Indoor cats get bored when their owners are busy or out. We want a remote-control cat toy robot: a small powered toy that roams the floor by itself, or follows a hand remote, and carries a dangling teaser. It should glow in changing colours, visible from both sides. Cats will bat it, tip it and shed hair on it, and owners won't maintain it. Anything tall ships loose, and the owner fits it by hand.

We make small consumer goods, with our own tool room and assembly benches. In house or through regular suppliers we can have metal machined, cast, pressed, sintered or formed from wire, plastics and rubber moulded or formed, textiles sewn, and electronics built. Line workers must be able to put the toy together without adjusting anything.

| Need | Target or limit |
|---|---|
| Volume | 100,000 a year |
| Floor space, teaser apart | 125 × 125 mm |
| Height | 180 mm in use, 90 mm in the box |
| Mass | 250 g at most |
| Teaser | 3 g, changed without tools |
| Driving | 0.4 m/s or more; turns on the spot both ways |
| Rug edge, 4 mm | crossed at a run and from rest |
| Posture | rests within 5° of upright, with or without teaser; recovers from 45° nose-down or tail-down |
| Play time | 2.5 h a charge, at 0.7 W mean draw |
| Charging | USB-C; plug bodies up to 12.35 × 6.5 mm |
| Drop | 0.8 m, indoor floor |
| Remote | 90 × 45 × 30 mm at most; steering, on, mode and speed; two AAA cells behind a cover that needs a tool |

---

Positions are from the middle of the axle. I aim for 200 g, but the pieces add up to nearer 220 g, so I size with 220 g.

**1. What a cat does to it**

Three cases govern: a start on a rug, a paw that tips the toy, and a fall of 0.8 m (0.22 × 9.81 × 0.8 = 1.7 J). The teaser matters by its leverage, since it hangs high and off centre.

**2. Two wheels and a hanging body**

A four-wheeled car stays on its back once flipped. Two wheels with a tail skid could push harder, but the skid drags in pile, gathers hair and blocks a backward tip. I choose two 65 mm wheels on one axis, with the body hung between them as a pendulum. The waist has a radius of 27.4 mm, so it clears the floor by 32.5 − 27.4 = 5.1 mm with the body upright.

The price is thrust: the body's righting moment must carry the sum of both wheel torques.

**3. Getting the weight below the axle**

About 166 g hangs on the axle. With its centre of mass 8 mm down, it rights itself with 0.166 × 9.81 × 8 = 13 mN m. The wand, fenders and teaser lie high, so this takes real ballast: about 50 g in the belly and 14 g inside each wheel, all some 20 mm below the axle. That is 78 × 20 = 1,560 g mm, more than the 166 × 8 = 1,330 g mm in total. Without it the centre of mass would lie above the axle and the body would turn over.

The teaser hangs 24 mm behind the axle. Its 3 g would tilt the body by 72 / 1,330, or 3°. A forward wing on the ballast splits that error between teaser on and teaser off.

**4. A gearbox that fits inside a wheel**

Turning on the spot both ways needs a reversible motor for each wheel. A 12 × 10 × 15 mm N20 can lies 18 mm below the axle. On the axle, the two 5.2 g motors would give up 2 × 5.2 × 18 = 187 g mm of righting moment.

- **Ratio:** 35/10 × 35/10 × 41/10 = 50.2, which brings 10,000 rpm down to 199 rpm; with the gears' drag I count on 195 rpm, or 0.66 m/s unloaded. Two stages would need about 71 teeth a wheel. At module 0.5 the output gear's radius would be 17.8 mm, and it would run into the motor, whose can starts 13 mm below the axle.
- **Torque:** each drive gives 122 mN m per ampere above 0.04 A, so 12 mN m at 0.14 A. The 0.36 A limit gives 0.32 × 122 = 39 mN m, of which I count on 37. A tyre with 1.08 N on it and a friction of 0.8 slips at 28 mN m, so a spin has enough.
- **Starts:** reaching 0.5 m/s in 1.5 s takes 0.22 × 0.33 × 32.5 = 2.4 mN m, a lean of about 10°. Rug drag adds to it, so the controller eases off when the tilt sensor reads over 15°.
- **Teeth:** 37 / 10.25 = 3.6 N at the output gear. Acetal and nylon alternate along the train, so that no gear runs on its own material.
- **Bearings:** the 8 mm shaft runs in a boss of the cover that ends 33.3 mm out. The tyre's middle is at 34.5 mm, so a landing on the whole tread bends the shaft little; one on the wheel's outer edge bends it more.

**5. Light, hair and the wheel**

A light board stands still on each gearbox and shines into a frosted polycarbonate drum, so no slip ring is needed. The gear cover's lip runs about 0.75 mm inside the drum, and a collar surrounds the hub; both make it hard for hair to reach the shaft. The TPE tyre is stretched 2% over a ridge that holds it both ways.

**6. A shell split at axle height**

ABS shells with 1.6 mm walls meet at the axle. The split lets both gearboxes, the button and the charging socket drop in from above. Ears on each gear case lie in grooves of the lower shell and take the motor's reaction; ribs of the upper shell close over the top. The fenders belong to the upper shell and clear the tread by about 3 mm.

**7. A wand that comes off**

A fixed wand would break the box height. A press fit would loosen, and it has no set heading. The wand therefore screws in by a quarter turn on two unequal lugs, and clicks behind two leaves.

The rod is 2.6 mm nylon. A sideways tug at the eye tips the toy at no more than 2.16 × 45 / 154 = 0.63 N. That bends the rod above its foot with 0.63 × 82 = 52 N mm, or 30 MPa, under moist nylon's yield of about 45. A steel pin, 1.5 × 20 mm, keeps the spigot from breaking off.

**8. Power, leads and the remote**

A protected 3.7 V, 0.5 Ah pouch cell holds 1.85 Wh. The tilt sensor, radio, charger and motor bridges share one board. Leads reach each gearbox through a walled duct with keyed plugs, and none crosses a moving joint. Each gearbox lead has a 34 mm loop, so it plugs in while the gearbox still stands beside the shell.

The remote is built round two AAA cells side by side. Seven tact switches lie under trapped caps, each 0.3 mm clear of its switch so that tolerances can't hold it pressed.

**Making, at 100,000 a year**

- Shells, gear housings, caps, keys and remote: moulded ABS, with draft along one pull and no slides.
- Gears: moulded; the pinions and cluster gears have teeth and bore in the same mould half so they run true.
- Drum, tyre and wand: moulded PC, TPE and PA6; the wand is moulded round its pin.
- Ballast and side weights: pressed and sintered iron powder, zinc plated.
- Battery contacts: stamped strip and coiled wire, nickel plated.
- Boards: surface mounted, but for a few legs and wires that pass through, with all the main board's parts on one side.
- Bought: motors, cell, switches, plugs, pins, cords, and 22 screws of one size, 2 × 8.

**Assembly**

1. Press the pinions on the motors. Fill each gear case from its open side; screw on the cover with its side weight. Solder on the motor's capacitor and leads, pass the motor's plug and then the light board's through the duct, and screw on the light board.
2. Screw the ballast into the lower shell; tape in the cell; lay in the button; screw down the main board.
3. Plug in all the leads and lower both gearboxes into their grooves.
4. Close the upper shell and drive four screws from below.
5. Stretch on the tyres, screw on the wheels, snap in the hub caps.
6. Build the remote: contacts, board, face with its keys, cells, lid.
7. The owner screws in the wand and pulls a teaser's loop through the notch in its eye.

For service, a blade in the hub cap's notch frees the cap and uncovers the wheel screw.

**Check against the brief**

- Volume: met; every made piece has a volume process.
- Floor space: met, about 109 mm wide over hub cap and wand eye, 67 mm long.
- Height: met, 158 mm in use and about 70 mm without the wand.
- Mass: met by estimate, about 220 g.
- Teaser: met; its loop goes on by hand.
- Speed: met by estimate, about 0.5 m/s loaded: at 0.14 A, 0.66 × (1 − 0.10 / 0.67) = 0.56, less a tenth for a low cell. Spin: met; the wheels reverse independently.
- Rug edge from rest: **missed**. It needs 0.22 × 9.81 × 15.6 = 34 mN m against 13. This is the cost of the pendulum. Before release the toy must get over the edge from a standstill: by backing off for a run-up, if the buyer accepts that as from rest, or else with the tail skid I turned down, once trials show that pile, hair and a backward tip don't defeat it. The model below doesn't have this change yet: it still has neither the run-up nor the skid.
- Rug edge at a run: to be tested. At 0.5 m/s the toy carries 27 mJ, and the lift takes 9 mJ.
- Rest within 5°: to be tested. It balances within 2° by estimate, but 5° off that point gravity gives only about 1 mN m against the drag of gears and tyres. A miss is likely: each idle drive holds 0.04 × 122 = 5 mN m, and the two tyres' scallops together up to 2.16 × 1.7 = 3.7. The tread must be smooth, or the tilt sensor level the body.
- Recovery from 45°: met by estimate fore and aft; gravity still gives 9 mN m, and the toy can roll upright even if the gears are stiff. A toy that lands flat on a hub cap may stay there: to be tested. The crown's 55 mm radius about equals the 54 mm to the toy's middle, so it won't tip the toy back; it must be more pointed.
- Play time: to be tested. A new cell gives 1.85 / 0.7 = 2.6 h on paper, which leaves little for the cell's cut-off and ageing. Before release it needs a larger cell.
- USB-C: met; the recess is 12.8 × 7 mm.
- Drop: to be tested, above all on the wheel shaft and the fenders.
- Remote: met, 75 × 37 × 26 mm, with all the functions and a screwed lid.
- Roaming alone: open; its firmware isn't in the model yet.
- Glow: open; the light boards are still drawn without lamps, and red and blue must be tried through the drum's green tint.
- Hair: to be tested; single hairs can pass the 0.75 mm gap.
- No adjusting: met; the pieces fix the gear centres, plugs and end stops.

Other weak spots: the wand can take a set if a cat pulls it while holding the body down, and the gears' contact ratio falls to about 1.2 with all play taken up, still above the 1 they need. The eye holds the loop to 5 N, which puts 5 × 82 / 1.73 = 240 MPa in the rod: it must let go below 1 N, or the rod be spring wire. The toy doesn't drive while it charges.

design.py (build123d, millimetres) builds the pieces and their assembly, and ends with product, the parts list, where each made piece names the folder of its shop programs. Its other words: bodies: what moves as one, the first standing still; joins: how the copies of a body hold; joints: a tree, each at 0 in the pose drawn; stops: copies that meet at the end of a range; couples: gears, screws, belts and cables; followers: pushed along until they touch; rolls: how it runs on the floor; rocks: how it rocks; cables: drawn only; order: each copy with the way it comes from, and how far; show: about six seconds of the product at work; slack: loose by nature, but captive; along: threaded on before the wire is fixed; beside: lies by the product; in_place: wound, tied or threaded where it sits; yearly: how many are made in a year; spec: the ratings, loads, sizes and flows of such a product; turn: leaves its place by turning; drives: what moves each axis; tools: tool points with their payload. Part 1 of 2:

FILE: design.py
"""Remote-control cat toy robot: a pendulum body between two lit wheels, with its wand, teaser and remote."""

import functools
import itertools
import math

from build123d import *


# ---- Body. Its pieces have their origin in the middle of the axle: x forward, y along the axle, z up.
wheel_d = 65
axle_z = wheel_d / 2
wall = 1.6
draft, rib_draft, lead_in = 1.0, 0.6, 0.3
belt_r = 27.4
crease, shoulder, crown, brim = (26.3, 10.7), (36.7, 25.6), (37.3, 35), (34.2, 52)  # (radius, y) of the body's outline
crease_blend, shoulder_blend = 2, 8
belly_deep, body_end, end_wall = 27.1, 19.6, 1.5
fender_low, fender_out, fender_corners, fender_edge = 16.2, 46.5, (5, 12), 0.6
stud_y, stud_pitch, stud_count, stud_ball, stud_high = 32, 17, 6, 2.3, 1.0
panel_y, panel_half, panel_wide, groove_wide, groove_deep = 32.3, 30.6, 14, 1.0, 0.35
flare_groove = (20.8, 4, 26)  # y, and from x to x
scoop_y, scoop_size, scoop_deep = 16.8, (7.4, 11), 0.6  # on top of each flare, beside the wand
lip_high, lip_half = 1.2, 15.5
button_d, button_flange, button_seat = 10.2, (11.8, 11.2), 24.9
key_gap, key_travel = 0.3, 0.2  # every key stands clear of its switch, so that no scatter holds it pressed
key_stroke = key_gap + key_travel
button_back, button_play, button_spare = button_seat - 1.2, 0.12, 0.3  # its stops stand that far past the click
tail_thick, tail_end, tail_guide = 1.2, 18, 18.9  # the button's tail runs in a notch under the board
usb_mouth, usb_window, port_half = -26.3, (9.4, 3.7), 7.4  # USB-C receptacle
usb_recess, usb_corner = (12.8, 7), 0.6  # for the largest USB-C overmould, 12.35 by 6.5
screw_pilot, screw_clear, boss_d, well_d = 1.6, 2.3, 4.2, 4.4  # for thread-forming screws 2 x 8
shell_screws = [(sx * 16.5, sy * 12) for sx in (1, -1) for sy in (1, -1)]
shell_screw_seat, post_top, post_draft = 8, 9.6, 0.85
stop_rib_x, stop_rib_z, rib_thick, key_notch = 8, 24.3, 1.2, (1.5, 25)  # the notch in a gear case's flange: its width and floor
rib_lead_in, ear_x, ear_low, ear_play = (0.9, 1.3), 25.6, -3, 0.05  # the flange's two ears drop into grooves of the lower shell

# ---- Ballast, cell and main board
ballast_gap, ballast_top, ballast_half, ballast_wing, ballast_boss = 0.25, -14.6, (12.6, 15.3), (17.2, 8), -18
ballast_web, ballast_pocket, ballast_screws = 1.5, 5, [(0, sy * 7.5) for sy in (1, -1)]
tape_thick, cell_size, cell_ledge = 1, (25, 30, 7), (3, 3.5)  # the ledge at the cell's end carries its protection board
board_z, board_thick = -2.6, 1.0
board_top = board_z + board_thick
board_outline = [(12.5, 15), (12.5, 8), (22.6, 8), (22.6, -8), (12.5, -8), (12.5, -15), (-12.5, -15), (-12.5, -8),
                 (-19.5, -8), (-25.1, -5.8), (-25.1, 5.8), (-18.3, 5.8), (-18.3, 4.4), (-12.5, 4.4), (-12.5, 15)]
board_screws = [(19.9, 5.35), (-15.3, -4.4)]
usb_x, usb_legs = usb_mouth + 3.4, [(dx, sy * 4.32) for dx in (3, -0.8) for sy in (1, -1)]
switch_x, switch_reach, switch_pegs = 20.5, 2.05, 2.125
antenna_at, antenna_hole, board_hole = (19.5, -6), 0.7, 2.2
socket_y, motor_socket_x, light_socket_x, cell_socket, plug_collar = 11.6, 9.6, 2.8, (-6.8, 11.6), 1.5
sh2, sh4, ph3 = ((4, 2.9, 4.3), (3, 1.9)), ((6, 2.9, 4.3), (5, 1.9)), ((9.9, 5, 6.6), (6.8, 3.6))  # JST SH and PH headers and their mouths

# ---- Gearbox. Its pieces have their origin in the middle of the axle: z along the axle outward, y up
flange_z, floor_z, flange_r, flange_low = 16, 17.5, 28.7, 25.3
case_r, case_wall, cover_z, cover_thick = 24.9, 1.3, 28.8, 1.3
cover_top = cover_z + cover_thick
cover_r, cover_skirt, collar_r, collar_top = 28.7, 2, (5.9, 6.9), 36  # two lips against hair: inside the wheel's drum, and round its hub
module, pinion_teeth, cluster_teeth, output_teeth, shift, backlash = 0.5, 10, 35, 41, 0.4, 0.1
motor_drop, first_radius, closer = 18, 14, 0.05  # the centres stand closer, as the load takes up the pins' play
motor_d, motor_flats, motor_long, motor_z, motor_shaft, terminal_x = 12, 10, 15, 22.6, 1, 4.4
cradle_top, cradle_play, cup_out = cover_z - 2, 0.05, 1.35
pinion_z, pinion_long = 18.7, 3
first_z, first_long, second_z, second_long, cluster_wide = 18.9, 5.5, 21.7, 6, 2
output_z, output_wide = 24.4, 3
cluster_web, output_web = (3.4, 6.6, 0.7), (4, 8, 1.4)  # thinned from radius to radius, so deep
pin_d, pin_press, pin_seat, pin_long, first_pin_z, second_pin_z = 1.5, 1.48, 1.56, 10, 16.9, 19.2  # pressed into the case, steadied by the cover
journal_play = 0.12
journal_d, journal_floor, journal_top, neck_d, shaft_d, shaft_flats, flats_z = 4.4, 17.2, 20, 6, 8, 6.4, 34
light_screws = [(sx * 16.8, 14.2) for sx in (1, -1)]
weight_screws = [(-13, -17.8), (20.2, -10.6)]
weight_r, weight_top, weight_thick, weight_web = 28.4, -14.5, 6, 2
duct_at, duct_size, duct_wall = (-5.2, 14.5), (13, 4.2), 0.95  # the plugs pass straight through it
lead_y, light_lead_pitch, lead_hole = 14.2, 1.8, 0.7
light_leads = [(-light_socket_x + (1.5 - k) * light_lead_pitch, lead_y) for k in range(4)]  # supply, red, green, blue, as on the plug
light_thick, light_r, light_low = 0.8, (8, 24.5), -5
light_z, light_pad = cover_top + 1, (-14.6, -0.5)  # the motor's leads run under the light board

# ---- Wheel, in the gearbox's frame
drum_z, barrel_r, drum_wall, web_z = 23.2, 30.7, 1.3, 42.2
sidewall = [(30.55, 45), (29.6, 47.4), (27, 48.4)]
tyre_z, tyre_stretch, tyre_edge, scallops, scallop_deep = (24, 45), 0.6, 30.9, 32, 0.3
ridge_z, ridge_wide, ridge_high = sum(tyre_z) / 2, 2.4, 0.7  # the drum's ridge holds the tyre both ways
cap_r, cap_rim, cap_wall = 25, 48.8, 1.2
hooks, hook_wide, hook_slit, hook_lean, hook_tip, barb, barb_back = 3, 6, 1.2, 4, 40.3, 0.6, 30  # lean and back in degrees
pry_slot, pry_turn = (1.2, 4), 260  # for a blade, beside one hook
web_ribs, web_rib_high, web_rib_end = 6, 5.5, 22.5
dome = [(22.4, 47.9), (19, 50.6), (0, 54)]
flutes, flute_from = 56, 9
web_top, seat_r, catch_r, shaft_cored, cap_under = web_z + drum_wall, cap_r + 0.4, cap_r + 0.1, web_z - 10, dome[0][1] - cap_wall * 0.9

# ---- Wand, flat in its own xy plane; it leans toward the right wheel and a little back
wand_heading, rod_d, foot_d, foot_high = 245, 2.6, 7, 12
wand_path = [(0, 9), (7, 42.5), (55.5, 96.5)]
eye, eye_ring, eye_thick = (57, 94.5), 2.5, 2.8
gate_x, gate_y, gate_wide, gate_flares = -0.7, (1.6, 2.1), 0.6, (30, 15)  # the eye's notch, open at its throat for the mould's steel
neck_from, neck_blend = 0.82, 4.5
# The wand screws in on a moulded two-start thread: its two lugs draw it tight in a quarter turn. They differ, so it has one heading
spigot_d, spigot_long, lug_deep, lug_r, lug_widths, thread_lead, thread_land = 3.4, 12.2, 2.4, 2.6, (1.4, 2.2), 2, 25
nose_r, nose_from, socket_d, socket_play = 3.1, 10, 10.8, 0.06  # the lugs' noses click behind two leaves in the shell
leaf_size, leaf_gap, leaf_bend, leaf_flanks = (1.2, 4.4), 0.2, 0.3, (55, 30)  # flanks: to undo, to screw in
wand_pin_long, wand_pin_top = 20, 6  # a steel pin is moulded in: it cores the foot, and keeps the spigot from breaking off

teaser_heading, cord_d, ribbon_size = 35, 0.9, (2.2, 0.25)
head_d, head_top, head_low, head_bore = 7.2, -15, -30.5, 5.2
head_roof, glue_top, stem_top = head_top - 2.6, -20.4, -22
knot_d, knot_z, hitch_r, bell_cord_d = 3, -19.4, 1.3, 0.7
worm_stem = (-0.9, 0.8, 2.6)
worm_rows = [(-2, 0.7, -32, 4.6), (-4.5, 0.5, -34.5, 8.6), (-6.2, 0, -38.5, 11), (-7.2, 0, -45, 11.5), (-8, 0, -54, 11), (-8.5, 0, -65, 10), (-9, 0, -75, 8.4),
             (-9.5, 0, -83, 6.5), (-10.5, 0, -91, 6), (-10.2, 0, -97, 6), (-8.3, 0, -101.5, 5.2), (-5.8, 0, -106, 4.4), (-4.6, 0, -111, 4), (-5.6, 0, -116, 3.5),
             (-9, 0, -120, 3), (-14, 0, -123.5, 2.8), (-18.5, 0, -126.3, 2.2), (-19.3, 0, -126.8, 1)]
long_ribbon = [(0.7, -1.6, -30.5), (0.6, -2.6, -33), (0, -5, -37), (-2.5, -7, -44), (-5, -7.5, -52), (-7, -7, -65), (-7, -6.5, -76.5), (-5.7, -6, -86.5),
               (-3, -6, -96.5), (0, -7, -104), (4, -9, -109), (7.5, -11, -112)]
middle_ribbon = [(0.7, -1.2, -30.5), (1, -1.7, -34), (1, -3, -41), (0.4, -3.5, -55), (-0.8, -3.5, -68), (-2.3, -3, -88), (-2.6, -3, -102)]
short_ribbon = [(0.7, -0.8, -30.5), (1.3, -1, -34), (1.8, -1.5, -41), (2.3, -2, -56), (3.7, -3, -70), (5.3, -4, -85.5), (6.8, -5, -96)]
bell_d, bell_at, bell_eye = 6.4, (3, 3, -39.2), 3.8
bell_cord = [(1.8, 0.85, -30.5), (1.8, 0.85, -31.6), (3, 3, -33.1), (3, 5.4, -34.6), (3, 6.7, -38), (3, 6.7, -43), (3.3, 5.5, -55)]

# ---- Remote: x to the right, y up, z toward the user; z = 0 is the face of its board
remote_at, remote_heading, remote_draft = (-37, -88), 35, 0.8
remote_size, remote_wall, front_high, housing_deep = (75, 27), 1.3, 7.5, 13.3  # sized round two AAA cells
foot_outline, foot_tip, handle_size, bump_high = [(-31, -11), (-20.7, -18.4), (20.7, -18.4), (31, -11)], 25.9, (24, 18.4), 6
ring_at, ring_r, ring_high, ring_lip, ring_ribs, ring_flange = (18.5, 4.1), 13, 10.4, 8.6, 54, 1.2
pad_r, pad_post, pad_low = 8.8, 4.2, 7.4
round_key_d, round_key_y, oval_key_size, oval_key_at, lamp_slot, lamp_y = 7.2, 3.7, (7.4, 3.9), (4.4, -7.6), (5, 1.2), 10
round_key_top, oval_key_top = 9.3, 8.6
tact_size, tact_high, tact_plunger_d, tact_floor = (3.9, 2.9, 1.3), 1.5, 1.4, 0.3  # Alps SKRK
front_screws, lid_screws = [(sx * 32, -4.5) for sx in (1, -1)], [(sx * 31, 4) for sx in (1, -1)]
remote_floor, lid_seat = -board_thick - remote_wall, 0.5 - housing_deep
aaa_d, aaa_long, aaa_y, bay_x, bay_half = 10.3, 44.3, 5.4, 0.3, 24.3  # IEC LR03; the bay takes 10.5 by 44.5
aaa_z = remote_floor - aaa_d / 2 - 0.1
contact_thick, contact_size, contact_tab, contact_corner, tab_hole = 0.4, (9, 9.5), (1.2, 3.5), 0.2, 1.5
contact_slot, contact_barb, dimple_d, dimple_high = 9.3, 0.27, 1.6, 0.6
spring_d, spring_wire, spring_free, spring_fitted = 4, 0.4, 5.5, 2 * bay_half - dimple_high - aaa_long

ON = (Align.CENTER, Align.CENTER, Align.MIN)


# ---------------------------------------------------------------- helpers
def tan(degrees):
    return math.tan(math.radians(degrees))


def polar(r, degrees):
    return r * math.cos(math.radians(degrees)), r * math.sin(math.radians(degrees))


def post(at, d, root, tip, lean=rib_draft):
    """A round post or core pin along z, d across at its tip, which widens toward its root."""
    high = abs(tip - root)
    return Solid.make_cone(d / 2 + high * tan(lean), d / 2, high, Plane((*at, root), z_dir=(0, 0, tip - root)))


def bore(at, d, mouth, floor, lean=0.0):
    """A hole along z, d across at its floor, with a lead-in at its mouth."""
    r, inward = d / 2 + abs(floor - mouth) * tan(lean), math.copysign(lead_in, floor - mouth)
    rim = [(0, mouth), (r + lead_in, mouth), (r, mouth + inward), (d / 2, floor), (0, floor)]
    return Solid.revolve(Face(Wire.make_polygon([(x, 0, z) for x, z in rim])), 360, Axis.Z).translate((*at, 0))


def pilots(places, mouth, deep):
    """Drafted holes for the thread-forming screws."""
    return [bore(at, screw_pilot - 0.1, mouth, mouth + deep, rib_draft) for at in places]


def prism(outline, root, tip, lean=rib_draft):
    """A convex outline drawn along z from its root, where it has its size, narrowing toward its tip."""
    face = outline.face().translate((0, 0, root))
    face = face if face.normal_at().Z * (tip - root) > 0 else -face
    return Solid.extrude_taper(face, (0, 0, tip - root), lean)


def fin(at, size, root, tip, lean=0.5):
    """A rib along z that has its size at its tip, and widens toward its root."""
    return prism(oblong(at, grown(size, abs(tip - root) * tan(lean))), root, tip, lean)


def oblong(at, size, corner=0.0):
    with BuildSketch() as sketch, Locations(at):
        if corner >= min(size) / 2:
            SlotOverall(*size)
        elif corner:
            RectangleRounded(*size, corner)
        else:
            Rectangle(*size)
    return sketch.sketch


def grown(size, by):
    return size[0] + 2 * by, size[1] + 2 * by


def edges_on(part, *solids):
    """The edges of a part that lie on the faces of all these solids."""
    shells = [Compound(solid.shells()) for solid in solids]
    return part.edges().filter_by(lambda e: all(shell.distance_to(e @ 0.5) < 0.001 for shell in shells))


def strand(points, section, twist=0.0):
    """A soft strand that leaves the teaser's head straight down and runs through the points; section(k) is its outline at the k-th."""
    sections = []
    for k, point in enumerate(points):
        way = (Vector(points[min(k + 1, len(points) - 1)]) - Vector(points[k - 1])).normalized() if k else Vector(0, 0, -1)
        across = Vector(0, 0, -1).cross(way)
        turn = Vector(0, 0, -1).get_angle(way)
        x_dir = Vector(*polar(1, twist * k / len(points)), 0)
        sections.append(Plane(point, x_dir.rotate(Axis((0, 0, 0), across), turn) if turn > 0.01 else x_dir, way) * section(k))
    return Solid.make_loft(sections)


# ---------------------------------------------------------------- gear train: 3.5 x 3.5 x 4.1 = 50.2 to 1
def third_corner(a, to_a, b, to_b):
    """The point at these distances from a and b, to the left of the line from a to b."""
    span, heading = math.dist(a, b), math.atan2(b[1] - a[1], b[0] - a[0])
    dx, dy = polar(to_a, math.degrees(heading + math.acos((span**2 + to_a**2 - to_b**2) / (2 * span * to_a))))
    return a[0] + dx, a[1] + dy


def meshed(driver_at, driver_turn, at, teeth):
    """The angle at which a wheel's gap meets the tooth of the pinion that drives it."""
    line = math.degrees(math.atan2(at[1] - driver_at[1], at[0] - driver_at[0]))
    return line + 180 + (180 - (driver_turn - line) * pinion_teeth) / teeth


cluster_centres, output_centres = (module * (pinion_teeth + teeth) / 2 - closer for teeth in (cluster_teeth, output_teeth))
motor_at = (0, -motor_drop)
first_at = third_corner((0, 0), first_radius, motor_at, cluster_centres)
second_at = third_corner((0, 0), output_centres, first_at, cluster_centres)
first_turn = meshed(motor_at, 0, first_at, cluster_teeth)
second_turn = meshed(first_at, first_turn, second_at, cluster_teeth)
output_turn = meshed(second_at, second_turn, (0, 0), output_teeth)
cluster_room = module * (cluster_teeth / 2 + 1 - shift) + 0.5


def spur(teeth):
    """The outline of an involute spur gear, 20 degrees, with a tooth on +x; pinions are shifted out and wheels in."""
    moved = shift if teeth == pinion_teeth else -shift
    pitch = module * teeth / 2
    base, root, tip = pitch * math.cos(math.radians(20)), pitch + module * (moved - 1.35), pitch + module * min(moved + 1, 1.2)
    involute = lambda r: math.degrees(math.tan(math.acos(base / r)) - math.acos(base / r))
    thick = module * (math.pi / 2 + 2 * moved * tan(20)) - backlash / 2
    half = lambda r: math.degrees(thick / 2 / pitch) + involute(pitch) - involute(max(r, base))
    flank = [max(base, root), (max(base, root) + tip) / 2, tip]
    with BuildSketch() as sketch:
        with BuildLine():
            for k in range(teeth):
                middle = 360 * k / teeth
                ThreePointArc(*(polar(r, middle - half(r)) for r in flank))
                Line(polar(tip, middle - half(tip)), polar(tip, middle + half(tip)))
                ThreePointArc(*(polar(r, middle + half(r)) for r in reversed(flank)))
                a, b = middle + half(root), middle + 360 / teeth - half(root)
                ThreePointArc(polar(flank[0], a), polar(root, (a + b) / 2), polar(flank[0], b))
        make_face()
    return sketch.sketch


# ---------------------------------------------------------------- body
@functools.cache
def skin_outline(inset=0.0):
    """Half the body's section through the axle: the belt, two flares and two fenders."""
    other = lambda p: (p[0], -p[1])
    with BuildSketch() as sketch:
        with BuildLine():
            ThreePointArc(other(crease), (belt_r, 0), crease)
            for flip in (other, tuple):
                Line(flip(crease), flip(shoulder))
                ThreePointArc(flip(shoulder), flip(crown), flip(brim))
            Polyline(brim, (-10, brim[1]), (-10, -brim[1]), other(brim))
        make_face()
        for corner, radius in ((crease, crease_blend), (shoulder, shoulder_blend)):
            fillet(sketch.vertices().filter_by(lambda v: abs(abs(v.Y) - corner[1]) < 0.01), radius)
        if inset:
            offset(amount=-inset, kind=Kind.INTERSECTION)
        split(bisect_by=Plane.YZ, keep=Keep.TOP)
    smooth = lambda e: Edge.make_spline([e @ (k / 8) for k in range(9)], [e % 0, e % 1])
    return Face(Wire([smooth(e) if e.geom_type == GeomType.CIRCLE else e for e in sketch.edges()]))


@functools.cache
def skin(side, inset=0.0):
    """The solid body above (1) or below (-1) the axle, that far under its outer face."""
    return Solid.revolve(skin_outline(inset), 180, Axis((0, 0, 0), (0, -side, 0)))


def half_ellipse(wide, deep, plane):
    return Edge.make_ellipse(wide, deep, plane, 180, 360)


@functools.cache
def belly(inset=0.0):
    """The solid body below the axle, that far under its outer face. Its flares die out toward the bottom, which clears the floor by 5."""
    flare = skin_outline(inset).edges().filter_by(GeomType.LINE).filter_by(lambda e: e.center().X > crease[0]).sort_by(Axis.Y)[-1]
    near, far = flare.vertices().sort_by(Axis.Y)
    arcs = [half_ellipse(v.X, deep, Plane.XZ.offset(-v.Y)) for v, deep in ((near, near.X), (far, belly_deep - inset))]
    with BuildPart() as part:
        add(Solid.make_loft([Wire([arc, Edge.make_line(arc @ 1, arc @ 0)]) for arc in arcs], ruled=True))
        mirror(about=Plane.XZ)
        add(skin(-1, inset) & Solid.make_box(80, 2 * near.Y, 40).translate((-40, -near.Y, -40)))
    return part.part


@functools.cache
def wheel_arches():
    """What is cut from the upper shell's two ends to leave the fenders."""
    with BuildPart() as part:
        with BuildSketch(Plane.YZ) as sketch:
            Polygon((body_end - 0.1, -1), (70, -1), (70, 50), (fender_out + 0.8, 50), (fender_out - 2, fender_low), (body_end + 1.8, fender_low), align=None)
            for k, radius in zip((0, -1), fender_corners):
                fillet(sketch.vertices().filter_by(lambda v: abs(v.Y - fender_low) < 0.01).sort_by(Axis.X)[k], radius)
        extrude(amount=70, both=True)
        mirror(about=Plane.XZ)
    return part.part


def between_ends(inset=0.0):
    """The lower shell's length along the axle, with its draft."""
    return prism(oblong((0, 0), (90, 2 * (body_end - inset))), 0, -40, draft)


@functools.cache
def shell_windows(out=30):
    """The button's hole in front and the charging port behind, each split by the seam."""
    with BuildPart() as part:
        with BuildSketch(Plane.YZ.offset(button_back)):
            Circle(button_d / 2 + button_play)
        extrude(amount=out - button_back)
        with BuildSketch(Plane.YZ.offset(-button_back)):
            SlotOverall(*usb_window)
        extrude(amount=button_back - out)
        with BuildSketch(Plane.YZ.offset(usb_mouth - 0.1)):
            RectangleRounded(*usb_recess, usb_corner)
        extrude(amount=-usb_mouth + 0.1 - out)
    return part.part


def port_wall(root):
    """What thickens a shell's wall behind the charging port's recess."""
    return prism(oblong((usb_mouth, 0), (1.8, 2 * port_half)), root, 0)


def lap(outer, inner, half, high, port):
    """The strip of the seam between two depths under the skin, standing up from it. It stops short of the charging port."""
    with BuildPart() as part:
        with BuildSketch():
            add(skin_outline(outer))
            add(skin_outline(inner), mode=Mode.SUBTRACT)
            with Locations((25, 0)):
                Rectangle(30, 2 * half, mode=Mode.INTERSECT)
        extrude(amount=high, dir=(0, 0, 1))
        mirror(about=Plane.YZ)
        with Locations((usb_mouth, 0)):
            Box(10, 2 * port, 10, mode=Mode.SUBTRACT)
    return part.part


def button_stops(side):
    """Two cheeks beside the button's flange and two stops behind its corners, alike in the upper (1) and the lower (-1) shell."""
    cheek, stop, root, tip = button_flange[0] / 2 + 0.2, button_back - key_stroke - button_spare, side * 15, -side * board_z
    ribs = [((stop + 1.3, cheek + rib_thick / 2), (5, rib_thick)), ((stop - rib_thick / 2, cheek - 0.5), (rib_thick, 3))]
    return [fin((x, sy * y), size, root, tip) for (x, y), size in ribs for sy in (1, -1)]


def across_flange(points, start, end):
    """An outline (y, z) at the left gear case's flange, drawn along x, and its like on the right."""
    with BuildPart() as part:
        with BuildSketch(Plane.YZ.offset(start)):
            Polygon(*points, align=None)
        extrude(amount=end - start, dir=(1, 0, 0))
        mirror(about=Plane.XZ)
    return part.part


def stop_ribs():
    """Ribs of the upper shell: with a lead-in on both faces of each gear case's flange, and one in its notch that takes the weight."""
    (wide, high), near, far = rib_lead_in, flange_z - 0.1, floor_z + 0.1
    with BuildPart() as part:
        for (a, b), sx, sy in itertools.product(((near - 4, near), (far, far + 2)), (1, -1), (1, -1)):
            add(prism(oblong((sx * stop_rib_x, sy * (a + b) / 2), (rib_thick, b - a)), stop_rib_z + 6.3, stop_rib_z, 0.5))
        add(across_flange([(near - wide, stop_rib_z), (far + wide, stop_rib_z), (far, stop_rib_z + high), (near, stop_rib_z + high)], -10, 10), mode=Mode.SUBTRACT)
        add([prism(oblong((0, sy * (flange_z + 1)), (rib_thick, 5)), key_notch[1] + 6.1, key_notch[1] + 0.1, 0.5) for sy in (1, -1)])
    return part.part


def ear_grooves():
    """Ribs of the lower shell whose grooves take the flanges' ears: they keep each gearbox upright and clocked, and take the motor's reaction."""
    near, far = flange_z - ear_play, floor_z + ear_play
    groove = [(near, ear_low), (far, ear_low), (far, -lead_in), (far + lead_in, 0), (near - lead_in, 0), (near, -lead_in)]
    with BuildPart() as part:
        add([fin((sx * (ear_x + 1), sy * (flange_z - 0.5)), (rib_thick + 0.2, 6), -14, 0) for sx in (1, -1) for sy in (1, -1)])
        add(across_flange(groove, -35, 35), mode=Mode.SUBTRACT)
    return part.part


def tail_notch():
    """The wall under the board in whose notch the button's tail slides."""
    low = -button_flange[1] / 2 - button_play
    with BuildPart() as part:
        add(fin((tail_guide, 0.5), (rib_thick, 8), -20, board_z))
        with BuildSketch(Plane.YZ.offset(tail_guide)):
            half = tail_thick / 2 + button_play
            side = [(half, low), (half, board_z - lead_in), (half + lead_in, board_z)]
            Polygon(*side, *((-y, z) for y, z in reversed(side)), align=None)
        extrude(amount=rib_thick, both=True, mode=Mode.SUBTRACT)
    return part.part


def lug_slots():
    """The wand's way in, at its seat: the spigot's bore and a slot for each lug, a quarter turn back from its heading."""
    with BuildPart() as part:
        with BuildSketch(Plane.XY.offset(belt_r)):
            for wide, way in zip(lug_widths, (Align.MIN, Align.MAX)):
                Rectangle(wide + 0.25, nose_r + 1, align=(Align.CENTER, way))
            Circle(nose_r + 0.1, mode=Mode.INTERSECT)
        extrude(amount=-lug_deep)
        add(bore((0, 0), spigot_d + 2 * socket_play, belt_r, belt_r - lug_deep))
    return part.part.rotate(Axis.Z, wand_heading)


def thread_ramps():
    """The two starts of the wand's thread, right-handed, cut into the underside of its seat. Each ends in a flat land."""
    inner, outer, low = spigot_d / 2 - 0.2, lug_r + 0.15, belt_r - lug_deep
    section = Face(Wire.make_polygon([(inner, 0, low), (outer, 0, low), (outer, 0, low - 1), (inner, 0, low - 1)]))
    ramp = Solid.sweep(section, Edge.make_helix(thread_lead, thread_lead * (90 - thread_land) / 360, outer, (0, 0, low)), is_frenet=True)
    return [ramp.rotate(Axis.Z, wand_heading + thread_land + 180 * k) for k in range(2)]


def wand_catch():
    """Under the wand's seat: a stop for the wide lug, and two leaves with a ridge each. They click behind the lugs' noses,
    and with the thread's wedge hold about 0.1 N m, more than the rod can twist."""
    root, tip, face, crest, land = belt_r - lug_deep + 0.6, belt_r - spigot_long + 0.2, nose_r + leaf_gap, nose_r - leaf_bend, 0.1
    back, ahead = ((face + 0.3 - crest) / tan(flank) + land for flank in leaf_flanks)
    with BuildSketch() as ridge:
        Polygon((crest, land), (crest, -land), (face + 0.3, -back), (face + 0.3, ahead), align=None)
        offset(amount=(root - tip) * tan(0.5), kind=Kind.INTERSECTION)
    with BuildPart() as part:
        for k, wide in enumerate(lug_widths):
            behind = math.degrees(math.asin(wide / 2 / nose_r) + (land + leaf_bend / tan(leaf_flanks[0]) + 0.03) / nose_r)
            with Locations(Rot(0, 0, 180 * k + behind)):
                add([fin((face + leaf_size[0] / 2, 0), leaf_size, root, tip), prism(ridge.sketch, root, tip, 0.5)])
        add(fin((-lug_r - 0.2, (lug_widths[1] + rib_thick) / 2 + 0.03), (1.8, rib_thick), root, belt_r - lug_deep - 1.8))
    return part.part.rotate(Axis.Z, wand_heading)


def flare_scoops():
    """A shallow oval hollow on top of each flare."""
    slope = (shoulder[0] - crease[0]) / (shoulder[1] - crease[1])
    r, along = crease[0] + slope * (scoop_y - crease[1]), Vector(0, 1, slope).normalized()
    out = Vector(1, 0, 0).cross(along)
    cutter_r = 1 / (2 * scoop_deep / (scoop_size[0] / 2) ** 2 - along.Y / r)
    with BuildPart() as part:
        with BuildSketch(Plane(Vector(0, scoop_y, r) + out * (cutter_r - scoop_deep), x_dir=along, z_dir=out)) as section:
            Ellipse(scoop_size[1] / 2 / math.sqrt(1 - (1 - scoop_deep / cutter_r) ** 2), cutter_r)
            split(bisect_by=Plane.XZ)
        revolve(axis=Axis(section.workplanes[0].origin, along))
        mirror(about=Plane.XZ)
    return part.part


def fender_grooves():
    """The groove round each studded panel and two short ones on each flare, as seen from above."""
    y, start, end = flare_groove
    with BuildSketch() as sketch:
        for grow, mode in ((groove_wide / 2, Mode.ADD), (-groove_wide / 2, Mode.SUBTRACT)):
            with BuildSketch(mode=mode):
                straight, round_end = panel_half - 6, 6 + grow * 0.7
                with Locations((0, panel_y)):
                    Rectangle(2 * straight, panel_wide + 2 * grow)
                with Locations((straight, panel_y), (-straight, panel_y)):
                    Ellipse(round_end, panel_wide / 2 + grow)
        with Locations(((start + end) / 2, y), (-(start + end) / 2, y)):
            SlotOverall(end - start, groove_wide * 0.8)
        mirror(about=Plane.XZ)
    return sketch.sketch


def make_upper_shell():
    with BuildPart() as part:
        add(skin(1))
        add(skin(1, wall), mode=Mode.SUBTRACT)
        add(wheel_arches(), mode=Mode.SUBTRACT)
        fillet(edges_on(part, skin(1), wheel_arches()).filter_by(lambda e: (e @ 0.5).Z > 0.1), fender_edge)
        with BuildPart(mode=Mode.SUBTRACT):
            extrude(fender_grooves(), 45, dir=(0, 0, 1))
            add(skin(1, groove_deep), mode=Mode.SUBTRACT)
        for k in range(stud_count):
            z, x = polar(crown[0] + stud_high - stud_ball, (k - (stud_count - 1) / 2) * stud_pitch)
            for y in (stud_y, -stud_y):
                add(Solid.make_sphere(stud_ball, Plane((x, y, z), z_dir=(x, 0, z)), 15, 90))
        add(flare_scoops(), mode=Mode.SUBTRACT)
        with BuildPart():  # bosses, ribs and the pad under the wand
            add([post(at, boss_d, 26, post_top) for at in shell_screws])
            add([stop_ribs(), *button_stops(1), port_wall(6)])
            add(post((0, 0), socket_d, belt_r, belt_r - lug_deep, draft))
            add(skin(1, wall / 2), mode=Mode.INTERSECT)
        add(post((0, 0), foot_d + 0.4, belt_r - 1, belt_r, 20))  # the wand's seat
        add([lug_slots(), *thread_ramps()], mode=Mode.SUBTRACT)
        add(wand_catch())
        add(pilots(shell_screws, post_top, 9.3), mode=Mode.SUBTRACT)
        add(lap(wall / 2, wall + 0.5, lip_half + 0.2, lip_high + 0.15, port_half + 0.2), mode=Mode.SUBTRACT)
        add(shell_windows(), mode=Mode.SUBTRACT)
    return part.part


def shell_wells(grow=0.0):
    """The four screw wells in the underside"""
    return [post(at, well_d + 2 * grow, -32, shell_screw_seat + grow, post_draft) for at in shell_screws]


def gearbox_openings(out=25):
    return [Solid.make_cylinder(case_r + 0.1, out - flange_z, Plane((0, sy * flange_z, 0), z_dir=(0, sy, 0))) for sy in (1, -1)]


def make_lower_shell():
    with BuildPart() as part:
        add(belly())
        add(between_ends(), mode=Mode.INTERSECT)
        fillet(edges_on(part, belly(), between_ends()).filter_by(lambda e: (e @ 0.5).Z < -0.1), fender_edge)
        with BuildPart(mode=Mode.SUBTRACT):
            add(belly(wall))
            add(between_ends(end_wall), mode=Mode.INTERSECT)
        add(gearbox_openings(), mode=Mode.SUBTRACT)
        with BuildPart():  # posts, bosses and ribs
            add([post(at, well_d + 2.1, -28, post_top, post_draft) for at in shell_screws])
            add([post(at, boss_d, -26, board_z) for at in board_screws])
            add([post(at, boss_d, -belt_r, ballast_boss) for at in ballast_screws])
            add([port_wall(-6), ear_grooves(), tail_notch(), *button_stops(-1)])
            add([prism(oblong((x, math.copysign(flange_z - 1.05, y)), (rib_thick, 2)), -23, -13, 0.5) for x, y in shell_screws])
            add([prism(oblong((-24, sy * 2), (5, rib_thick)), -15, board_z, 0.5) for sy in (1, -1)])
            add(belly(wall / 2) + Solid.make_box(50, 40, 12).translate((-25, -20, 0)), mode=Mode.INTERSECT)
        add(lap(wall / 2 + 0.08, wall, lip_half, lip_high, port_half + 0.5))
        add(shell_wells(), mode=Mode.SUBTRACT)
        with Locations([(*at, shell_screw_seat) for at in shell_screws]):
            Cylinder(screw_clear / 2, 2, align=ON, mode=Mode.SUBTRACT)
        add(pilots(board_screws, board_z, -8.5) + pilots(ballast_screws, ballast_boss, -7.3), mode=Mode.SUBTRACT)
        add(shell_windows(), mode=Mode.SUBTRACT)
    return part.part


def make_power_button():
    """z points out of the body. Its tail keeps it square under a push off its middle, and four stops take its flange past the click."""
    back, face = button_back, belt_r + 0.1
    tail_low, tail_top = -button_flange[1] / 2 + 0.05, board_z - button_play
    with BuildPart() as part:
        with BuildSketch(Plane.XY.offset(back)):
            RectangleRounded(*button_flange, 2)
        extrude(amount=button_seat - back)
        with BuildSketch(Plane.XZ):
            with BuildLine():
                Polyline((0, face), (0, back), (button_d / 2, back), (button_d / 2 - 0.05, face - 0.6))
                ThreePointArc((button_d / 2 - 0.05, face - 0.6), (button_d / 4, face - 0.14), (0, face))
            make_face()
        revolve(axis=Axis.Z)
        add(post((0, 0), button_d - 2.4, back, face - 1.7, draft), mode=Mode.SUBTRACT)
        add(post((0, 0), 2, face - 1.5, switch_x + switch_reach + key_gap, draft))
        chamfer(part.edges().sort_by(Axis.Z)[0], lead_in)
        add(fin((0, (tail_low + tail_top) / 2), (tail_thick, tail_top - tail_low - 0.01), back, tail_end))
        add(fin((0, tail_top - 0.7), (tail_thick + 0.12, 1.52), face - 1.5, back))
        with BuildSketch(Plane.XY.offset(face - 0.45)):  # the sunk ring that a finger finds
            Circle(2.9)
            Circle(2.2, mode=Mode.SUBTRACT)
            with Locations((0, 2.5)):
                Rectangle(2.4, 2.5, mode=Mode.SUBTRACT)
            with Locations((0, 1.6)):
                Rectangle(0.7, 3.2)
        extrude(amount=1, mode=Mode.SUBTRACT)
    return part.part


def ballast_plan():
    with BuildSketch() as sketch:
        Rectangle(2 * ballast_half[0], 2 * ballast_half[1])
        Rectangle(ballast_wing[0], 2 * ballast_wing[1], align=(Align.MIN, Align.CENTER))  # trims the teaser's lean
        fillet(sketch.vertices(), 1)
    return sketch.sketch


def make_ballast():
    """The pendulum's main weight. With the side weights, and the teaser on, the body's centre of mass hangs 8 below the axle, which rights it with 13 mN m"""
    with BuildPart() as part:
        extrude(ballast_plan().translate((0, 0, ballast_top)), -15)
        add(belly(wall + ballast_gap), mode=Mode.INTERSECT)
        with Locations([(*at, ballast_boss + ballast_web) for at in ballast_screws]):
            Cylinder(ballast_pocket / 2, 10, align=ON, mode=Mode.SUBTRACT)
        with Locations([(*at, ballast_boss - 10) for at in ballast_screws]):
            Cylinder(ballast_pocket / 2, 10, align=ON, mode=Mode.SUBTRACT)
            Cylinder(screw_clear / 2, 20, align=ON, mode=Mode.SUBTRACT)
    return part.part


def make_foam_tape():
    with BuildPart() as part:
        extrude(ballast_plan(), tape_thick)
    return part.part


def make_pouch_cell():
    with BuildPart() as part:
        Box(*cell_size, align=ON)
        fillet(part.edges().filter_by(Axis.Y), 1.5)
        with Locations((0, cell_size[1] / 2, cell_ledge[1])):
            Box(cell_size[0], 2 * cell_ledge[0], cell_size[2], align=ON, mode=Mode.SUBTRACT)
    return part.part


def main_board_outline():
    with BuildSketch() as sketch:
        Polygon(*reversed(board_outline), align=None)
        fillet(sketch.vertices(), 0.6)
    return sketch.sketch


def make_main_board():
    with BuildPart() as part:
        with BuildSketch():
            add(main_board_outline())
            with Locations(board_screws):
                Circle(board_hole / 2, mode=Mode.SUBTRACT)
            with Locations([(usb_x + dx, y) for dx, y in usb_legs]):
                SlotOverall(1.2, 0.6, mode=Mode.SUBTRACT)
            with Locations((switch_x, switch_pegs), (switch_x, -switch_pegs)):
                Circle(0.45, mode=Mode.SUBTRACT)
            with Locations(antenna_at):
                Circle(antenna_hole / 2, mode=Mode.SUBTRACT)
        extrude(amount=board_thick)
    return part.part


def make_usb_socket():
    """USB-C receptacle, power only, 8.94 by 3.16, with its mouth toward -x."""
    with BuildPart() as part:
        with BuildSketch(Plane.YZ.offset(-3.4)), Locations((0, 1.58)):
            RectangleRounded(8.94, 3.16, 1.3)
        extrude(amount=6.8)
        with BuildSketch(Plane.YZ.offset(-3.4)), Locations((0, 1.58)):
            RectangleRounded(8.34, 2.56, 1.1)
        extrude(amount=6.2, mode=Mode.SUBTRACT)
        with Locations((0.7, 0, 1.58)):
            Box(4.6, 6.7, 0.7)
        with Locations([(dx, y, -0.9) for dx, y in usb_legs]):
            Box(0.8, 0.28, 2.5, align=ON)
    return part.part


def make_side_switch():
    with BuildPart() as part:
        with Locations((-0.07, 0, 0)):
            Box(2.56, 4.5, 3.3, align=ON)
        with Locations((1.2, 0, -board_top)):
            Box(1.4, 2.06, 1.26, mode=Mode.SUBTRACT)
    return part.part


def make_side_switch_plunger():
    with BuildPart() as part:
        with Locations((switch_reach, 0, -board_top)):
            Box(switch_reach - 0.5 - key_travel, 2, 1.2, align=(Align.MAX, Align.CENTER, Align.CENTER))
    return part.part


def socket(size, mouth):
    """A shrouded header with a keyway in one wall."""
    with BuildPart() as part:
        Box(*size, align=ON)
        with Locations((0, 0, 1)):
            Box(*mouth, size[2], align=ON, mode=Mode.SUBTRACT)
        with Locations((0, size[1] / 2, 2)):
            Box(1, 2, size[2], align=ON, mode=Mode.SUBTRACT)
    return part.part


def plug(size, mouth):
    """The crimp housing for such a header, with its key and a collar to pull it by."""
    with BuildPart() as part:
        with Locations((0, 0, 1)):
            Box(*grown(mouth, 0.015), size[2] - 1, align=ON)
        with Locations((0, 0, size[2])):
            Box(size[0], size[1] - 0.2, plug_collar, align=ON)
        with Locations((0, mouth[1] / 2, 2.2)):
            Box(0.9, 0.8, size[2] - 2.2, align=ON)
    return part.part


def make_motor_socket():
    return socket(*sh2)


def make_motor_plug():
    return plug(*sh2)


def make_light_socket():
    return socket(*sh4)


def make_light_plug():
    return plug(*sh4)


def make_cell_socket():
    return socket(*ph3)


def make_cell_plug():
    return plug(*ph3)


def make_antenna():
    """A quarter wave of 31, which arches under the upper shell."""
    with BuildPart() as part:
        with BuildLine(Plane.XZ):
            Line((0, 0), (0, 8))
            JernArc((0, 8), (0, 1), 18, 76)
        with BuildSketch():
            Circle(0.4)
        sweep()
        Cylinder(0.3, board_thick + 0.3, align=(Align.CENTER, Align.CENTER, Align.MAX))
    return part.part


def motor_outline(grow=0.0):
    with BuildSketch() as sketch, Locations(motor_at):
        Circle(motor_d / 2 + grow)
        Rectangle(2 * motor_d, motor_flats + 2 * grow, mode=Mode.INTERSECT)
    return sketch.sketch


def duct_outline(grow=0.0):
    return oblong(duct_at, grown(duct_size, grow), 1 + grow)


def make_gear_case():
    with BuildPart() as part:
        rims = [(flange_r - 1, flange_low - 0.1, Plane.XY.offset(flange_z)), (flange_r, flange_low, Plane.XY.offset(floor_z))]
        add(Solid.make_loft([Wire([Edge.make_circle(r, plane, 0, 180), half_ellipse(r, low, plane)]) for r, low, plane in rims], ruled=True))
        with Locations([(sx * (ear_x + 5), ear_low, flange_z) for sx in (1, -1)]):  # leaves the two ears
            Box(10, 20, floor_z - flange_z, align=(Align.CENTER, Align.MAX, Align.MIN), mode=Mode.SUBTRACT)
        add(post((0, 0), 2 * case_r - 0.3, floor_z, cover_z, 0.75))
        add(post((0, 0), 2 * (case_r - case_wall) - 0.3, cover_z, floor_z, 0.75), mode=Mode.SUBTRACT)
        with BuildPart():  # the motor's cradle, open toward the first gear
            add(prism(motor_outline(1.4), floor_z, cradle_top))
            add(post(first_at, 2 * cluster_room, cover_z, floor_z), mode=Mode.SUBTRACT)
        add(prism(motor_outline(cradle_play), cradle_top, motor_z, 0.5), mode=Mode.SUBTRACT)
        add(prism(motor_outline(cradle_play + lead_in), cradle_top, cradle_top - 2 * lead_in, 45), mode=Mode.SUBTRACT)
        add(prism(motor_outline(-0.7), motor_z, floor_z), mode=Mode.SUBTRACT)
        add(post((0, 0), journal_d + 2.6, floor_z, journal_top - 0.15))
        add(prism(duct_outline(duct_wall + 0.2), floor_z, cover_z, 0.5))  # the leads' duct, walled off from the gears
        add(prism(duct_outline(0.1), cover_z, floor_z, 0.5), mode=Mode.SUBTRACT)
        add(post(first_at, 3.6, floor_z, first_z - 0.1))
        add(post(second_at, 3.5, floor_z, second_z - 0.1))
        add([post(at, boss_d, floor_z, cover_z) for at in (*light_screws, *weight_screws)])
        add(bore((0, 0), journal_d + journal_play, journal_top - 0.15, journal_floor), mode=Mode.SUBTRACT)
        add([bore(first_at, pin_press, first_z - 0.1, first_pin_z), bore(second_at, pin_press, second_z - 0.1, second_pin_z)], mode=Mode.SUBTRACT)
        add(pilots((*light_screws, *weight_screws), cover_z, -9), mode=Mode.SUBTRACT)
        with BuildSketch(Plane.XY.offset(flange_z)):
            add(duct_outline())
            half, low = key_notch[0] / 2, key_notch[1]
            Polygon((-half, low), (half, low), (half + 1, low + 4), (-half - 1, low + 4), align=None)  # the notch for the upper shell's rib
        extrude(amount=floor_z - flange_z, mode=Mode.SUBTRACT)
    return part.part


def motor_room():
    return prism(motor_outline(0.15), cradle_top, motor_z + motor_long + 0.2, 0.5)


def make_gear_cover():
    cup_top = motor_z + motor_long + 1.4
    with BuildPart() as part:
        add(post((0, 0), 2 * cover_r, cover_z, cover_top, draft))
        add(post((0, 0), 2 * cover_r - 0.03, cover_z, cover_z - cover_skirt, draft))  # the lip that runs close inside the wheel's drum
        add(post((0, 0), 2 * cover_r - 2.1, cover_z - cover_skirt, cover_z, draft), mode=Mode.SUBTRACT)
        with BuildSketch(Plane.XY.offset(cover_z)):  # the pilot that leads it into the case, until the two gear pins locate it
            Circle(case_r - case_wall - 0.25)
            Circle(case_r - case_wall - 1.25, mode=Mode.SUBTRACT)
            with Locations((0, -case_r)):
                Rectangle(50, 28, mode=Mode.SUBTRACT)
            with Locations(*light_screws, *weight_screws):
                Circle(boss_d / 2 + 1.2, mode=Mode.SUBTRACT)
        extrude(amount=-1.2)
        add(prism(motor_outline(cup_out), cover_z, cup_top, 0.5))
        add(motor_room(), mode=Mode.SUBTRACT)
        add(post((0, 0), 2 * collar_r[1], cover_top, collar_top))  # the shaft's bearing, and the lip round the wheel's hub
        add(post((0, 0), 2 * collar_r[0], collar_top, flats_z - 0.7), mode=Mode.SUBTRACT)
        add([post(at, boss_d, cover_top, light_z) for at in (*light_screws, second_at, light_pad)])
        add(post(first_at, 3.6, cover_z, first_z + first_long + 0.2))
        add(post(second_at, 3.6, cover_z, second_z + second_long + 0.2))
        add(bore(first_at, pin_seat, first_z + first_long + 0.2, first_pin_z + pin_long + 0.5), mode=Mode.SUBTRACT)
        add(bore(second_at, pin_seat, second_z + second_long + 0.2, second_pin_z + pin_long + 0.5), mode=Mode.SUBTRACT)
        add(bore((0, 0), shaft_d + 0.13, cover_z, flats_z, rib_draft), mode=Mode.SUBTRACT)
        with BuildSketch(Plane.XY.offset(cover_z)):
            with Locations(*light_screws, *weight_screws):
                Circle(screw_clear / 2)
            add(duct_outline())
        extrude(amount=6, mode=Mode.SUBTRACT)
        with BuildSketch(Plane.XY.offset(motor_z + motor_long)), Locations(motor_at):  # the window for the terminals and the rear bearing
            RectangleRounded(motor_d - 1.4, 5.6, 1)
        extrude(amount=2, mode=Mode.SUBTRACT)
    return part.part


def weight_plan():
    """A side weight's outline: a segment that clasps the motor's cup, with an ear for its second screw."""
    ear = weight_screws[1]
    with BuildSketch() as sketch:
        Circle(weight_r)
        with Locations((0, weight_top)):
            Rectangle(2 * weight_r, 50, align=(Align.CENTER, Align.MIN), mode=Mode.SUBTRACT)
        with Locations((ear[0] - 3, ear[1] + 3)):
            Rectangle(15, 15, align=(Align.MIN, Align.MAX))
        Circle(weight_r, mode=Mode.INTERSECT)
        add(motor_outline(cup_out + 0.1), mode=Mode.SUBTRACT)
        fillet(sketch.vertices().filter_by(lambda v: v.Y > weight_top - 0.01), 1)
    return sketch.sketch


def weight_steps():
    """Where a side weight is only as thick as the web under its screws."""
    (x, y), ear = weight_screws
    with BuildSketch() as sketch:
        with Locations((x, y + 5)):
            SlotCenterToCenter(10, ballast_pocket, rotation=90)
        with Locations((ear[0], weight_top)):
            Rectangle(18, 10, align=(Align.CENTER, Align.MIN))
    return sketch.sketch


def make_side_weight():
    """It hangs inside the wheel's drum, as low as the ballast, and stands still with the body."""
    with BuildPart() as part:
        extrude(weight_plan(), weight_thick)
        extrude(weight_steps().translate((0, 0, weight_web)), weight_thick, mode=Mode.SUBTRACT)
        with Locations(weight_screws):
            Cylinder(screw_clear / 2, weight_web, align=ON, mode=Mode.SUBTRACT)
    return part.part


def make_motor():
    """The can of an N20 motor; its shaft points to -z."""
    with BuildPart() as part:
        extrude(motor_outline().translate((0, motor_drop, 0)), motor_long)
        with Locations((0, 0, -0.7)):
            Cylinder(2, 0.7, align=ON)
        with Locations((0, 0, motor_long)):
            Cylinder(2.5, 1, align=ON)
        with Locations((terminal_x, 0, motor_long), (-terminal_x, 0, motor_long)):
            Box(0.3, 1.5, 2.6, align=ON)
        with Locations((0, 0, 1)):
            Cylinder(3.8, motor_long - 3, align=ON, mode=Mode.SUBTRACT)
        with Locations((0, 0, -1)):
            Cylinder(motor_shaft / 2 + 0.02, motor_long + 1.5, align=ON, mode=Mode.SUBTRACT)
    return part.part


def make_motor_rotor():
    with BuildPart() as part:
        with Locations((0, 0, pinion_z - motor_z)):
            Cylinder(motor_shaft / 2, motor_z - pinion_z + motor_long, align=ON)
        with Locations((0, 0, 1.1)):
            Cylinder(3.6, 8.5, align=ON)
            Cylinder(1.2, motor_long - 3.2, align=ON)
    return part.part


def make_motor_capacitor():
    """A ceramic capacitor whose two legs reach the motor's terminals."""
    with BuildPart() as part:
        Box(3.6, 2.6, 1.4)
        fillet(part.edges(), 0.5)
        Cylinder(0.2, 2 * terminal_x - 0.3, rotation=(0, 90, 0))
    return part.part


def make_pinion():
    with BuildPart() as part:
        extrude(spur(pinion_teeth), pinion_long)
        Cylinder(motor_shaft / 2 - 0.03, pinion_long, align=ON, mode=Mode.SUBTRACT)
    return part.part


def cluster(long):
    inner, outer, deep = cluster_web
    with BuildPart() as part:
        extrude(spur(cluster_teeth), cluster_wide)
        extrude(spur(pinion_teeth), long)
        with BuildSketch():
            Circle(outer)
            Circle(inner, mode=Mode.SUBTRACT)
        extrude(amount=deep, mode=Mode.SUBTRACT)
        Cylinder(pin_d / 2 + 0.05, long, align=ON, mode=Mode.SUBTRACT)
    return part.part


def make_first_gear():
    return cluster(first_long)


def make_second_gear():
    return cluster(second_long)


def make_output_gear():
    """The last wheel and the wheel's shaft in one, with two flats for the hub."""
    inner, outer, deep = output_web
    with BuildPart() as part:
        extrude(spur(output_teeth).translate((0, 0, output_z)), output_wide)
        with BuildSketch(Plane.XY.offset(output_z)):
            Circle(outer)
            Circle(inner, mode=Mode.SUBTRACT)
        extrude(amount=deep, mode=Mode.SUBTRACT)
        with BuildSketch(Plane.XZ):
            low, r, n, j = floor_z + 0.3, shaft_d / 2, neck_d / 2, journal_d / 2
            Polygon((0, low), (j - 0.2, low), (j, low + 0.2), (j, journal_top), (n - 0.1, journal_top), (n, output_z + 0.1), (n, output_z + output_wide),
                    (r + 1, output_z + output_wide), (r + 0.95, cover_z - 0.15), (r, cover_z - 0.15), (r - 0.15, web_z - 0.3), (r - 0.45, web_z),
                    (0, web_z), align=None)
        revolve(axis=Axis.Z)
        add([post((0, 0), 2.1, low, shaft_cored), *pilots([(0, 0)], web_z, -8.5)], mode=Mode.SUBTRACT)
        for sy in (1, -1):
            add(prism(oblong((0, sy * (shaft_flats / 2 + 0.93)), (8, 2)), web_z, flats_z, 0.5), mode=Mode.SUBTRACT)
    return part.part


def light_board_outline():
    with BuildSketch() as sketch:
        Circle(light_r[1])
        with Locations((0, light_low)):
            Rectangle(50, 25, align=(Align.CENTER, Align.MAX), mode=Mode.SUBTRACT)
        Circle(light_r[0], mode=Mode.SUBTRACT)
        fillet(sketch.vertices().filter_by(lambda v: abs(v.Y - light_low) < 0.01), 1)
    return sketch.sketch


def make_light_board():
    with BuildPart() as part:
        with BuildSketch():
            add(light_board_outline())
            with Locations(light_screws):
                Circle(board_hole / 2, mode=Mode.SUBTRACT)
            with Locations(light_leads):
                Circle(lead_hole / 2, mode=Mode.SUBTRACT)
        extrude(amount=light_thick)
    return part.part


# ---------------------------------------------------------------- wheel
def barrel(z):
    """The radius of the drum under the tyre, which has draft both ways from its ridge."""
    return barrel_r - abs(z - ridge_z) * tan(0.7)


def ridge_line(less=0.0, play=0.0):
    """The drum's ridge in section, from the body's side outward, at that much less radius."""
    half = ridge_wide / 2 + play
    rise = [(barrel(ridge_z - half) - less, -half), (barrel_r + ridge_high - 0.2 - less, -half), (barrel_r + ridge_high - less, 0.3 - half)]
    return [(r, ridge_z + dz) for r, dz in rise] + [(r, ridge_z - dz) for r, dz in reversed(rise)]


def web_rib():
    """One of the ribs under the hub cap that carry a side load from the rim to the hub"""
    start = shaft_d / 2 + 0.5
    with BuildPart() as part:
        add(prism(oblong(((start + web_rib_end) / 2, 0), (web_rib_end - start, 1.15)), web_top, web_top + web_rib_high))
        split(bisect_by=Plane((start + 2, 0, web_top + web_rib_high), z_dir=(web_rib_high - 1, 0, web_rib_end - start - 2)), keep=Keep.BOTTOM)
    return part.part

def make_wheel_drum():
    top = sidewall[-1][1]
    with BuildPart() as part:
        with BuildSketch(Plane.XZ):
            with BuildLine():
                ThreePointArc(*sidewall)
                Polyline(sidewall[-1], (seat_r + 0.25, top), (seat_r + 0.06, top - 0.3), (seat_r, web_top), (0, web_top), (0, web_z), (seat_r + 1.1, web_z),
                         (seat_r + 1.17, top - drum_wall), (barrel_r - 2.4, top - drum_wall - 0.3), (barrel_r - 1.4, tyre_z[1]), (barrel_r - 1.18, drum_z),
                         (barrel_r - 0.25, drum_z), (barrel(drum_z + 0.5), drum_z + 0.5), *ridge_line(), sidewall[0])
            make_face()
        revolve(axis=Axis.Z)
        add(post((0, 0), shaft_d + 2.6, web_z, flats_z + 0.2))  # hub
        with BuildSketch(Plane.XY.offset(flats_z)) as flats:
            Circle(shaft_d / 2 + 0.03)
            Rectangle(10, shaft_flats + 0.2, mode=Mode.INTERSECT)
        extrude(flats.sketch, web_z - flats_z, taper=0.5, mode=Mode.SUBTRACT)
        chamfer(part.faces().filter_by(Axis.Z).sort_by_distance((0, 0, flats_z))[0].inner_wires()[0].edges(), lead_in)
        add(post((0, 0), shaft_d + 2.2, web_top, web_top + web_rib_high))  # the ring that joins the ribs
        add(post((0, 0), shaft_d, web_top + web_rib_high, web_top), mode=Mode.SUBTRACT)
        with PolarLocations(0, web_ribs, start_angle=180 / web_ribs):
            add(web_rib())
        with BuildSketch(Plane.XY.offset(web_z)):  # the screw's hole and the windows for the cap's hooks
            Circle(catch_r)
            Circle(catch_r - 2.2, mode=Mode.SUBTRACT)
            add(hook_sectors(hook_wide + 0.6), mode=Mode.INTERSECT)
            Circle(screw_clear / 2)
        extrude(amount=drum_wall, mode=Mode.SUBTRACT)
    return part.part


def hook_sectors(wide):
    with BuildSketch() as sketch, PolarLocations(cap_r, hooks):
        Rectangle(8, wide)
    return sketch.sketch


def make_tyre():
    low, high = tyre_z
    middle, edge = ridge_z, tyre_edge
    with BuildPart() as part:
        with BuildSketch(Plane.XZ):
            with BuildLine():
                tread = ThreePointArc((axle_z - 0.2, low + 4.5), (axle_z, middle), (axle_z - 0.2, high - 4.5))
                TangentArc(tread @ 0, (edge, low), tangent=-(tread % 0))
                TangentArc(tread @ 1, (edge, high), tangent=tread % 1)
                Polyline((edge, low), (barrel(low) - tyre_stretch, low), *ridge_line(tyre_stretch, 0.05), (barrel(high) - tyre_stretch, high), (edge, high))
            make_face()
        revolve(axis=Axis.Z)
        with Locations((0, 0, middle)), PolarLocations(axle_z - scallop_deep + 6, scallops, start_angle=180 / scallops - output_turn):
            Cylinder(6, high - low, mode=Mode.SUBTRACT)
    return part.part


@functools.cache
def dome_line(inset=0.0):
    """The hub cap's crown from its middle to its foot, that far under its face."""
    foot, knee, apex = dome
    with BuildLine(Plane.XZ) as line:
        top = TangentArc((0, apex[1] - inset), (knee[0] - inset * 0.35, knee[1] - inset * 0.94), tangent=(1, 0))
        TangentArc((knee[0] - inset * 0.35, knee[1] - inset * 0.94), (foot[0] - inset * 0.75, foot[1] - inset * 0.9), tangent=top % 1)
    return line.line


def flute():
    """One of the tapering beads on the hub cap."""
    crown_line = Wire(dome_line().edges())
    start = flute_from / crown_line.length
    sections = []
    for along, sunk in ((0, 1.2), (0.08, 0.85), (0.25, 0.62), (0.45, 0.55), (0.65, 0.5), (0.8, 0.45), (0.9, 0.45), (0.96, 0.7), (1, 1.1)):
        t = start + (1 - start) * along
        point, way = crown_line @ t, crown_line % t
        half = math.pi * point.X / flutes * 0.96
        sections.append(Plane(point + way.cross(Vector(0, -1, 0)) * half * 0.6 * sunk, (0, 1, 0), way) * Wire.make_ellipse(half, half * 0.6))
    return Solid.make_loft(sections)


def hook_slits():
    """The slits that free the hub cap's hooks from its skirt."""
    wide = hook_slit + 2 * (cap_under - hook_tip) * tan(hook_lean)
    slits = [prism(oblong((cap_r, sy * (hook_wide + hook_slit) / 2), (5, wide)), hook_tip, cap_under, hook_lean) for sy in (1, -1)]
    return [slit.rotate(Axis.Z, 360 * k / hooks) for k in range(hooks) for slit in slits]


def pry_notch():
    """The notch in the hub cap's rim: a blade goes in under its ledge, and levers on the drum's edge."""
    return fin((cap_r - pry_slot[0] + 2.1, 0), (4, pry_slot[1]), hook_tip, cap_rim + 0.1, hook_lean).rotate(Axis.Z, pry_turn)


def make_hub_cap():
    inner_r = cap_r - cap_wall
    with BuildPart() as part:
        with BuildSketch(Plane.XZ):
            with BuildLine():
                for inset in (0, cap_wall):
                    add(Plane.XZ.to_local_coords(dome_line(inset)))
                Line((0, dome[2][1]), (0, dome[2][1] - cap_wall))
                Line(dome[0], (cap_r - 1.8, dome[0][1]))
                ThreePointArc((cap_r - 1.8, dome[0][1]), (cap_r - 0.9, cap_rim), (cap_r - 0.05, dome[0][1]))
                Polyline((cap_r - 0.05, dome[0][1]), (cap_r, web_top), (inner_r + 0.15, web_top), (inner_r + 0.1, cap_under), (dome[0][0] - cap_wall * 0.75, cap_under))
            make_face()
        revolve(axis=Axis.Z)
        with BuildPart():  # three hooks; their sloped backs hold about 100 N, and let go one by one when a blade in the rim's notch lifts the cap
            with BuildSketch(Plane.XZ):
                back, land = web_z - 0.05, web_z - 0.05 - barb * tan(barb_back)
                Polygon((inner_r + 0.15, web_top), (inner_r + 0.2, hook_tip), (cap_r - 0.1, hook_tip), (cap_r + barb, land - 0.25), (cap_r + barb, land),
                        (cap_r + 0.01, back), (cap_r, web_top), align=None)
            revolve(axis=Axis.Z)
            extrude(hook_sectors(hook_wide), 50, mode=Mode.INTERSECT)
        add([*hook_slits(), pry_notch()], mode=Mode.SUBTRACT)
        with PolarLocations(0, flutes):
            add(flute())
    return part.part


# ---------------------------------------------------------------- wand and teaser
wand_pin_place = Pos(0, wand_pin_top) * Rot(90, 0, 0)
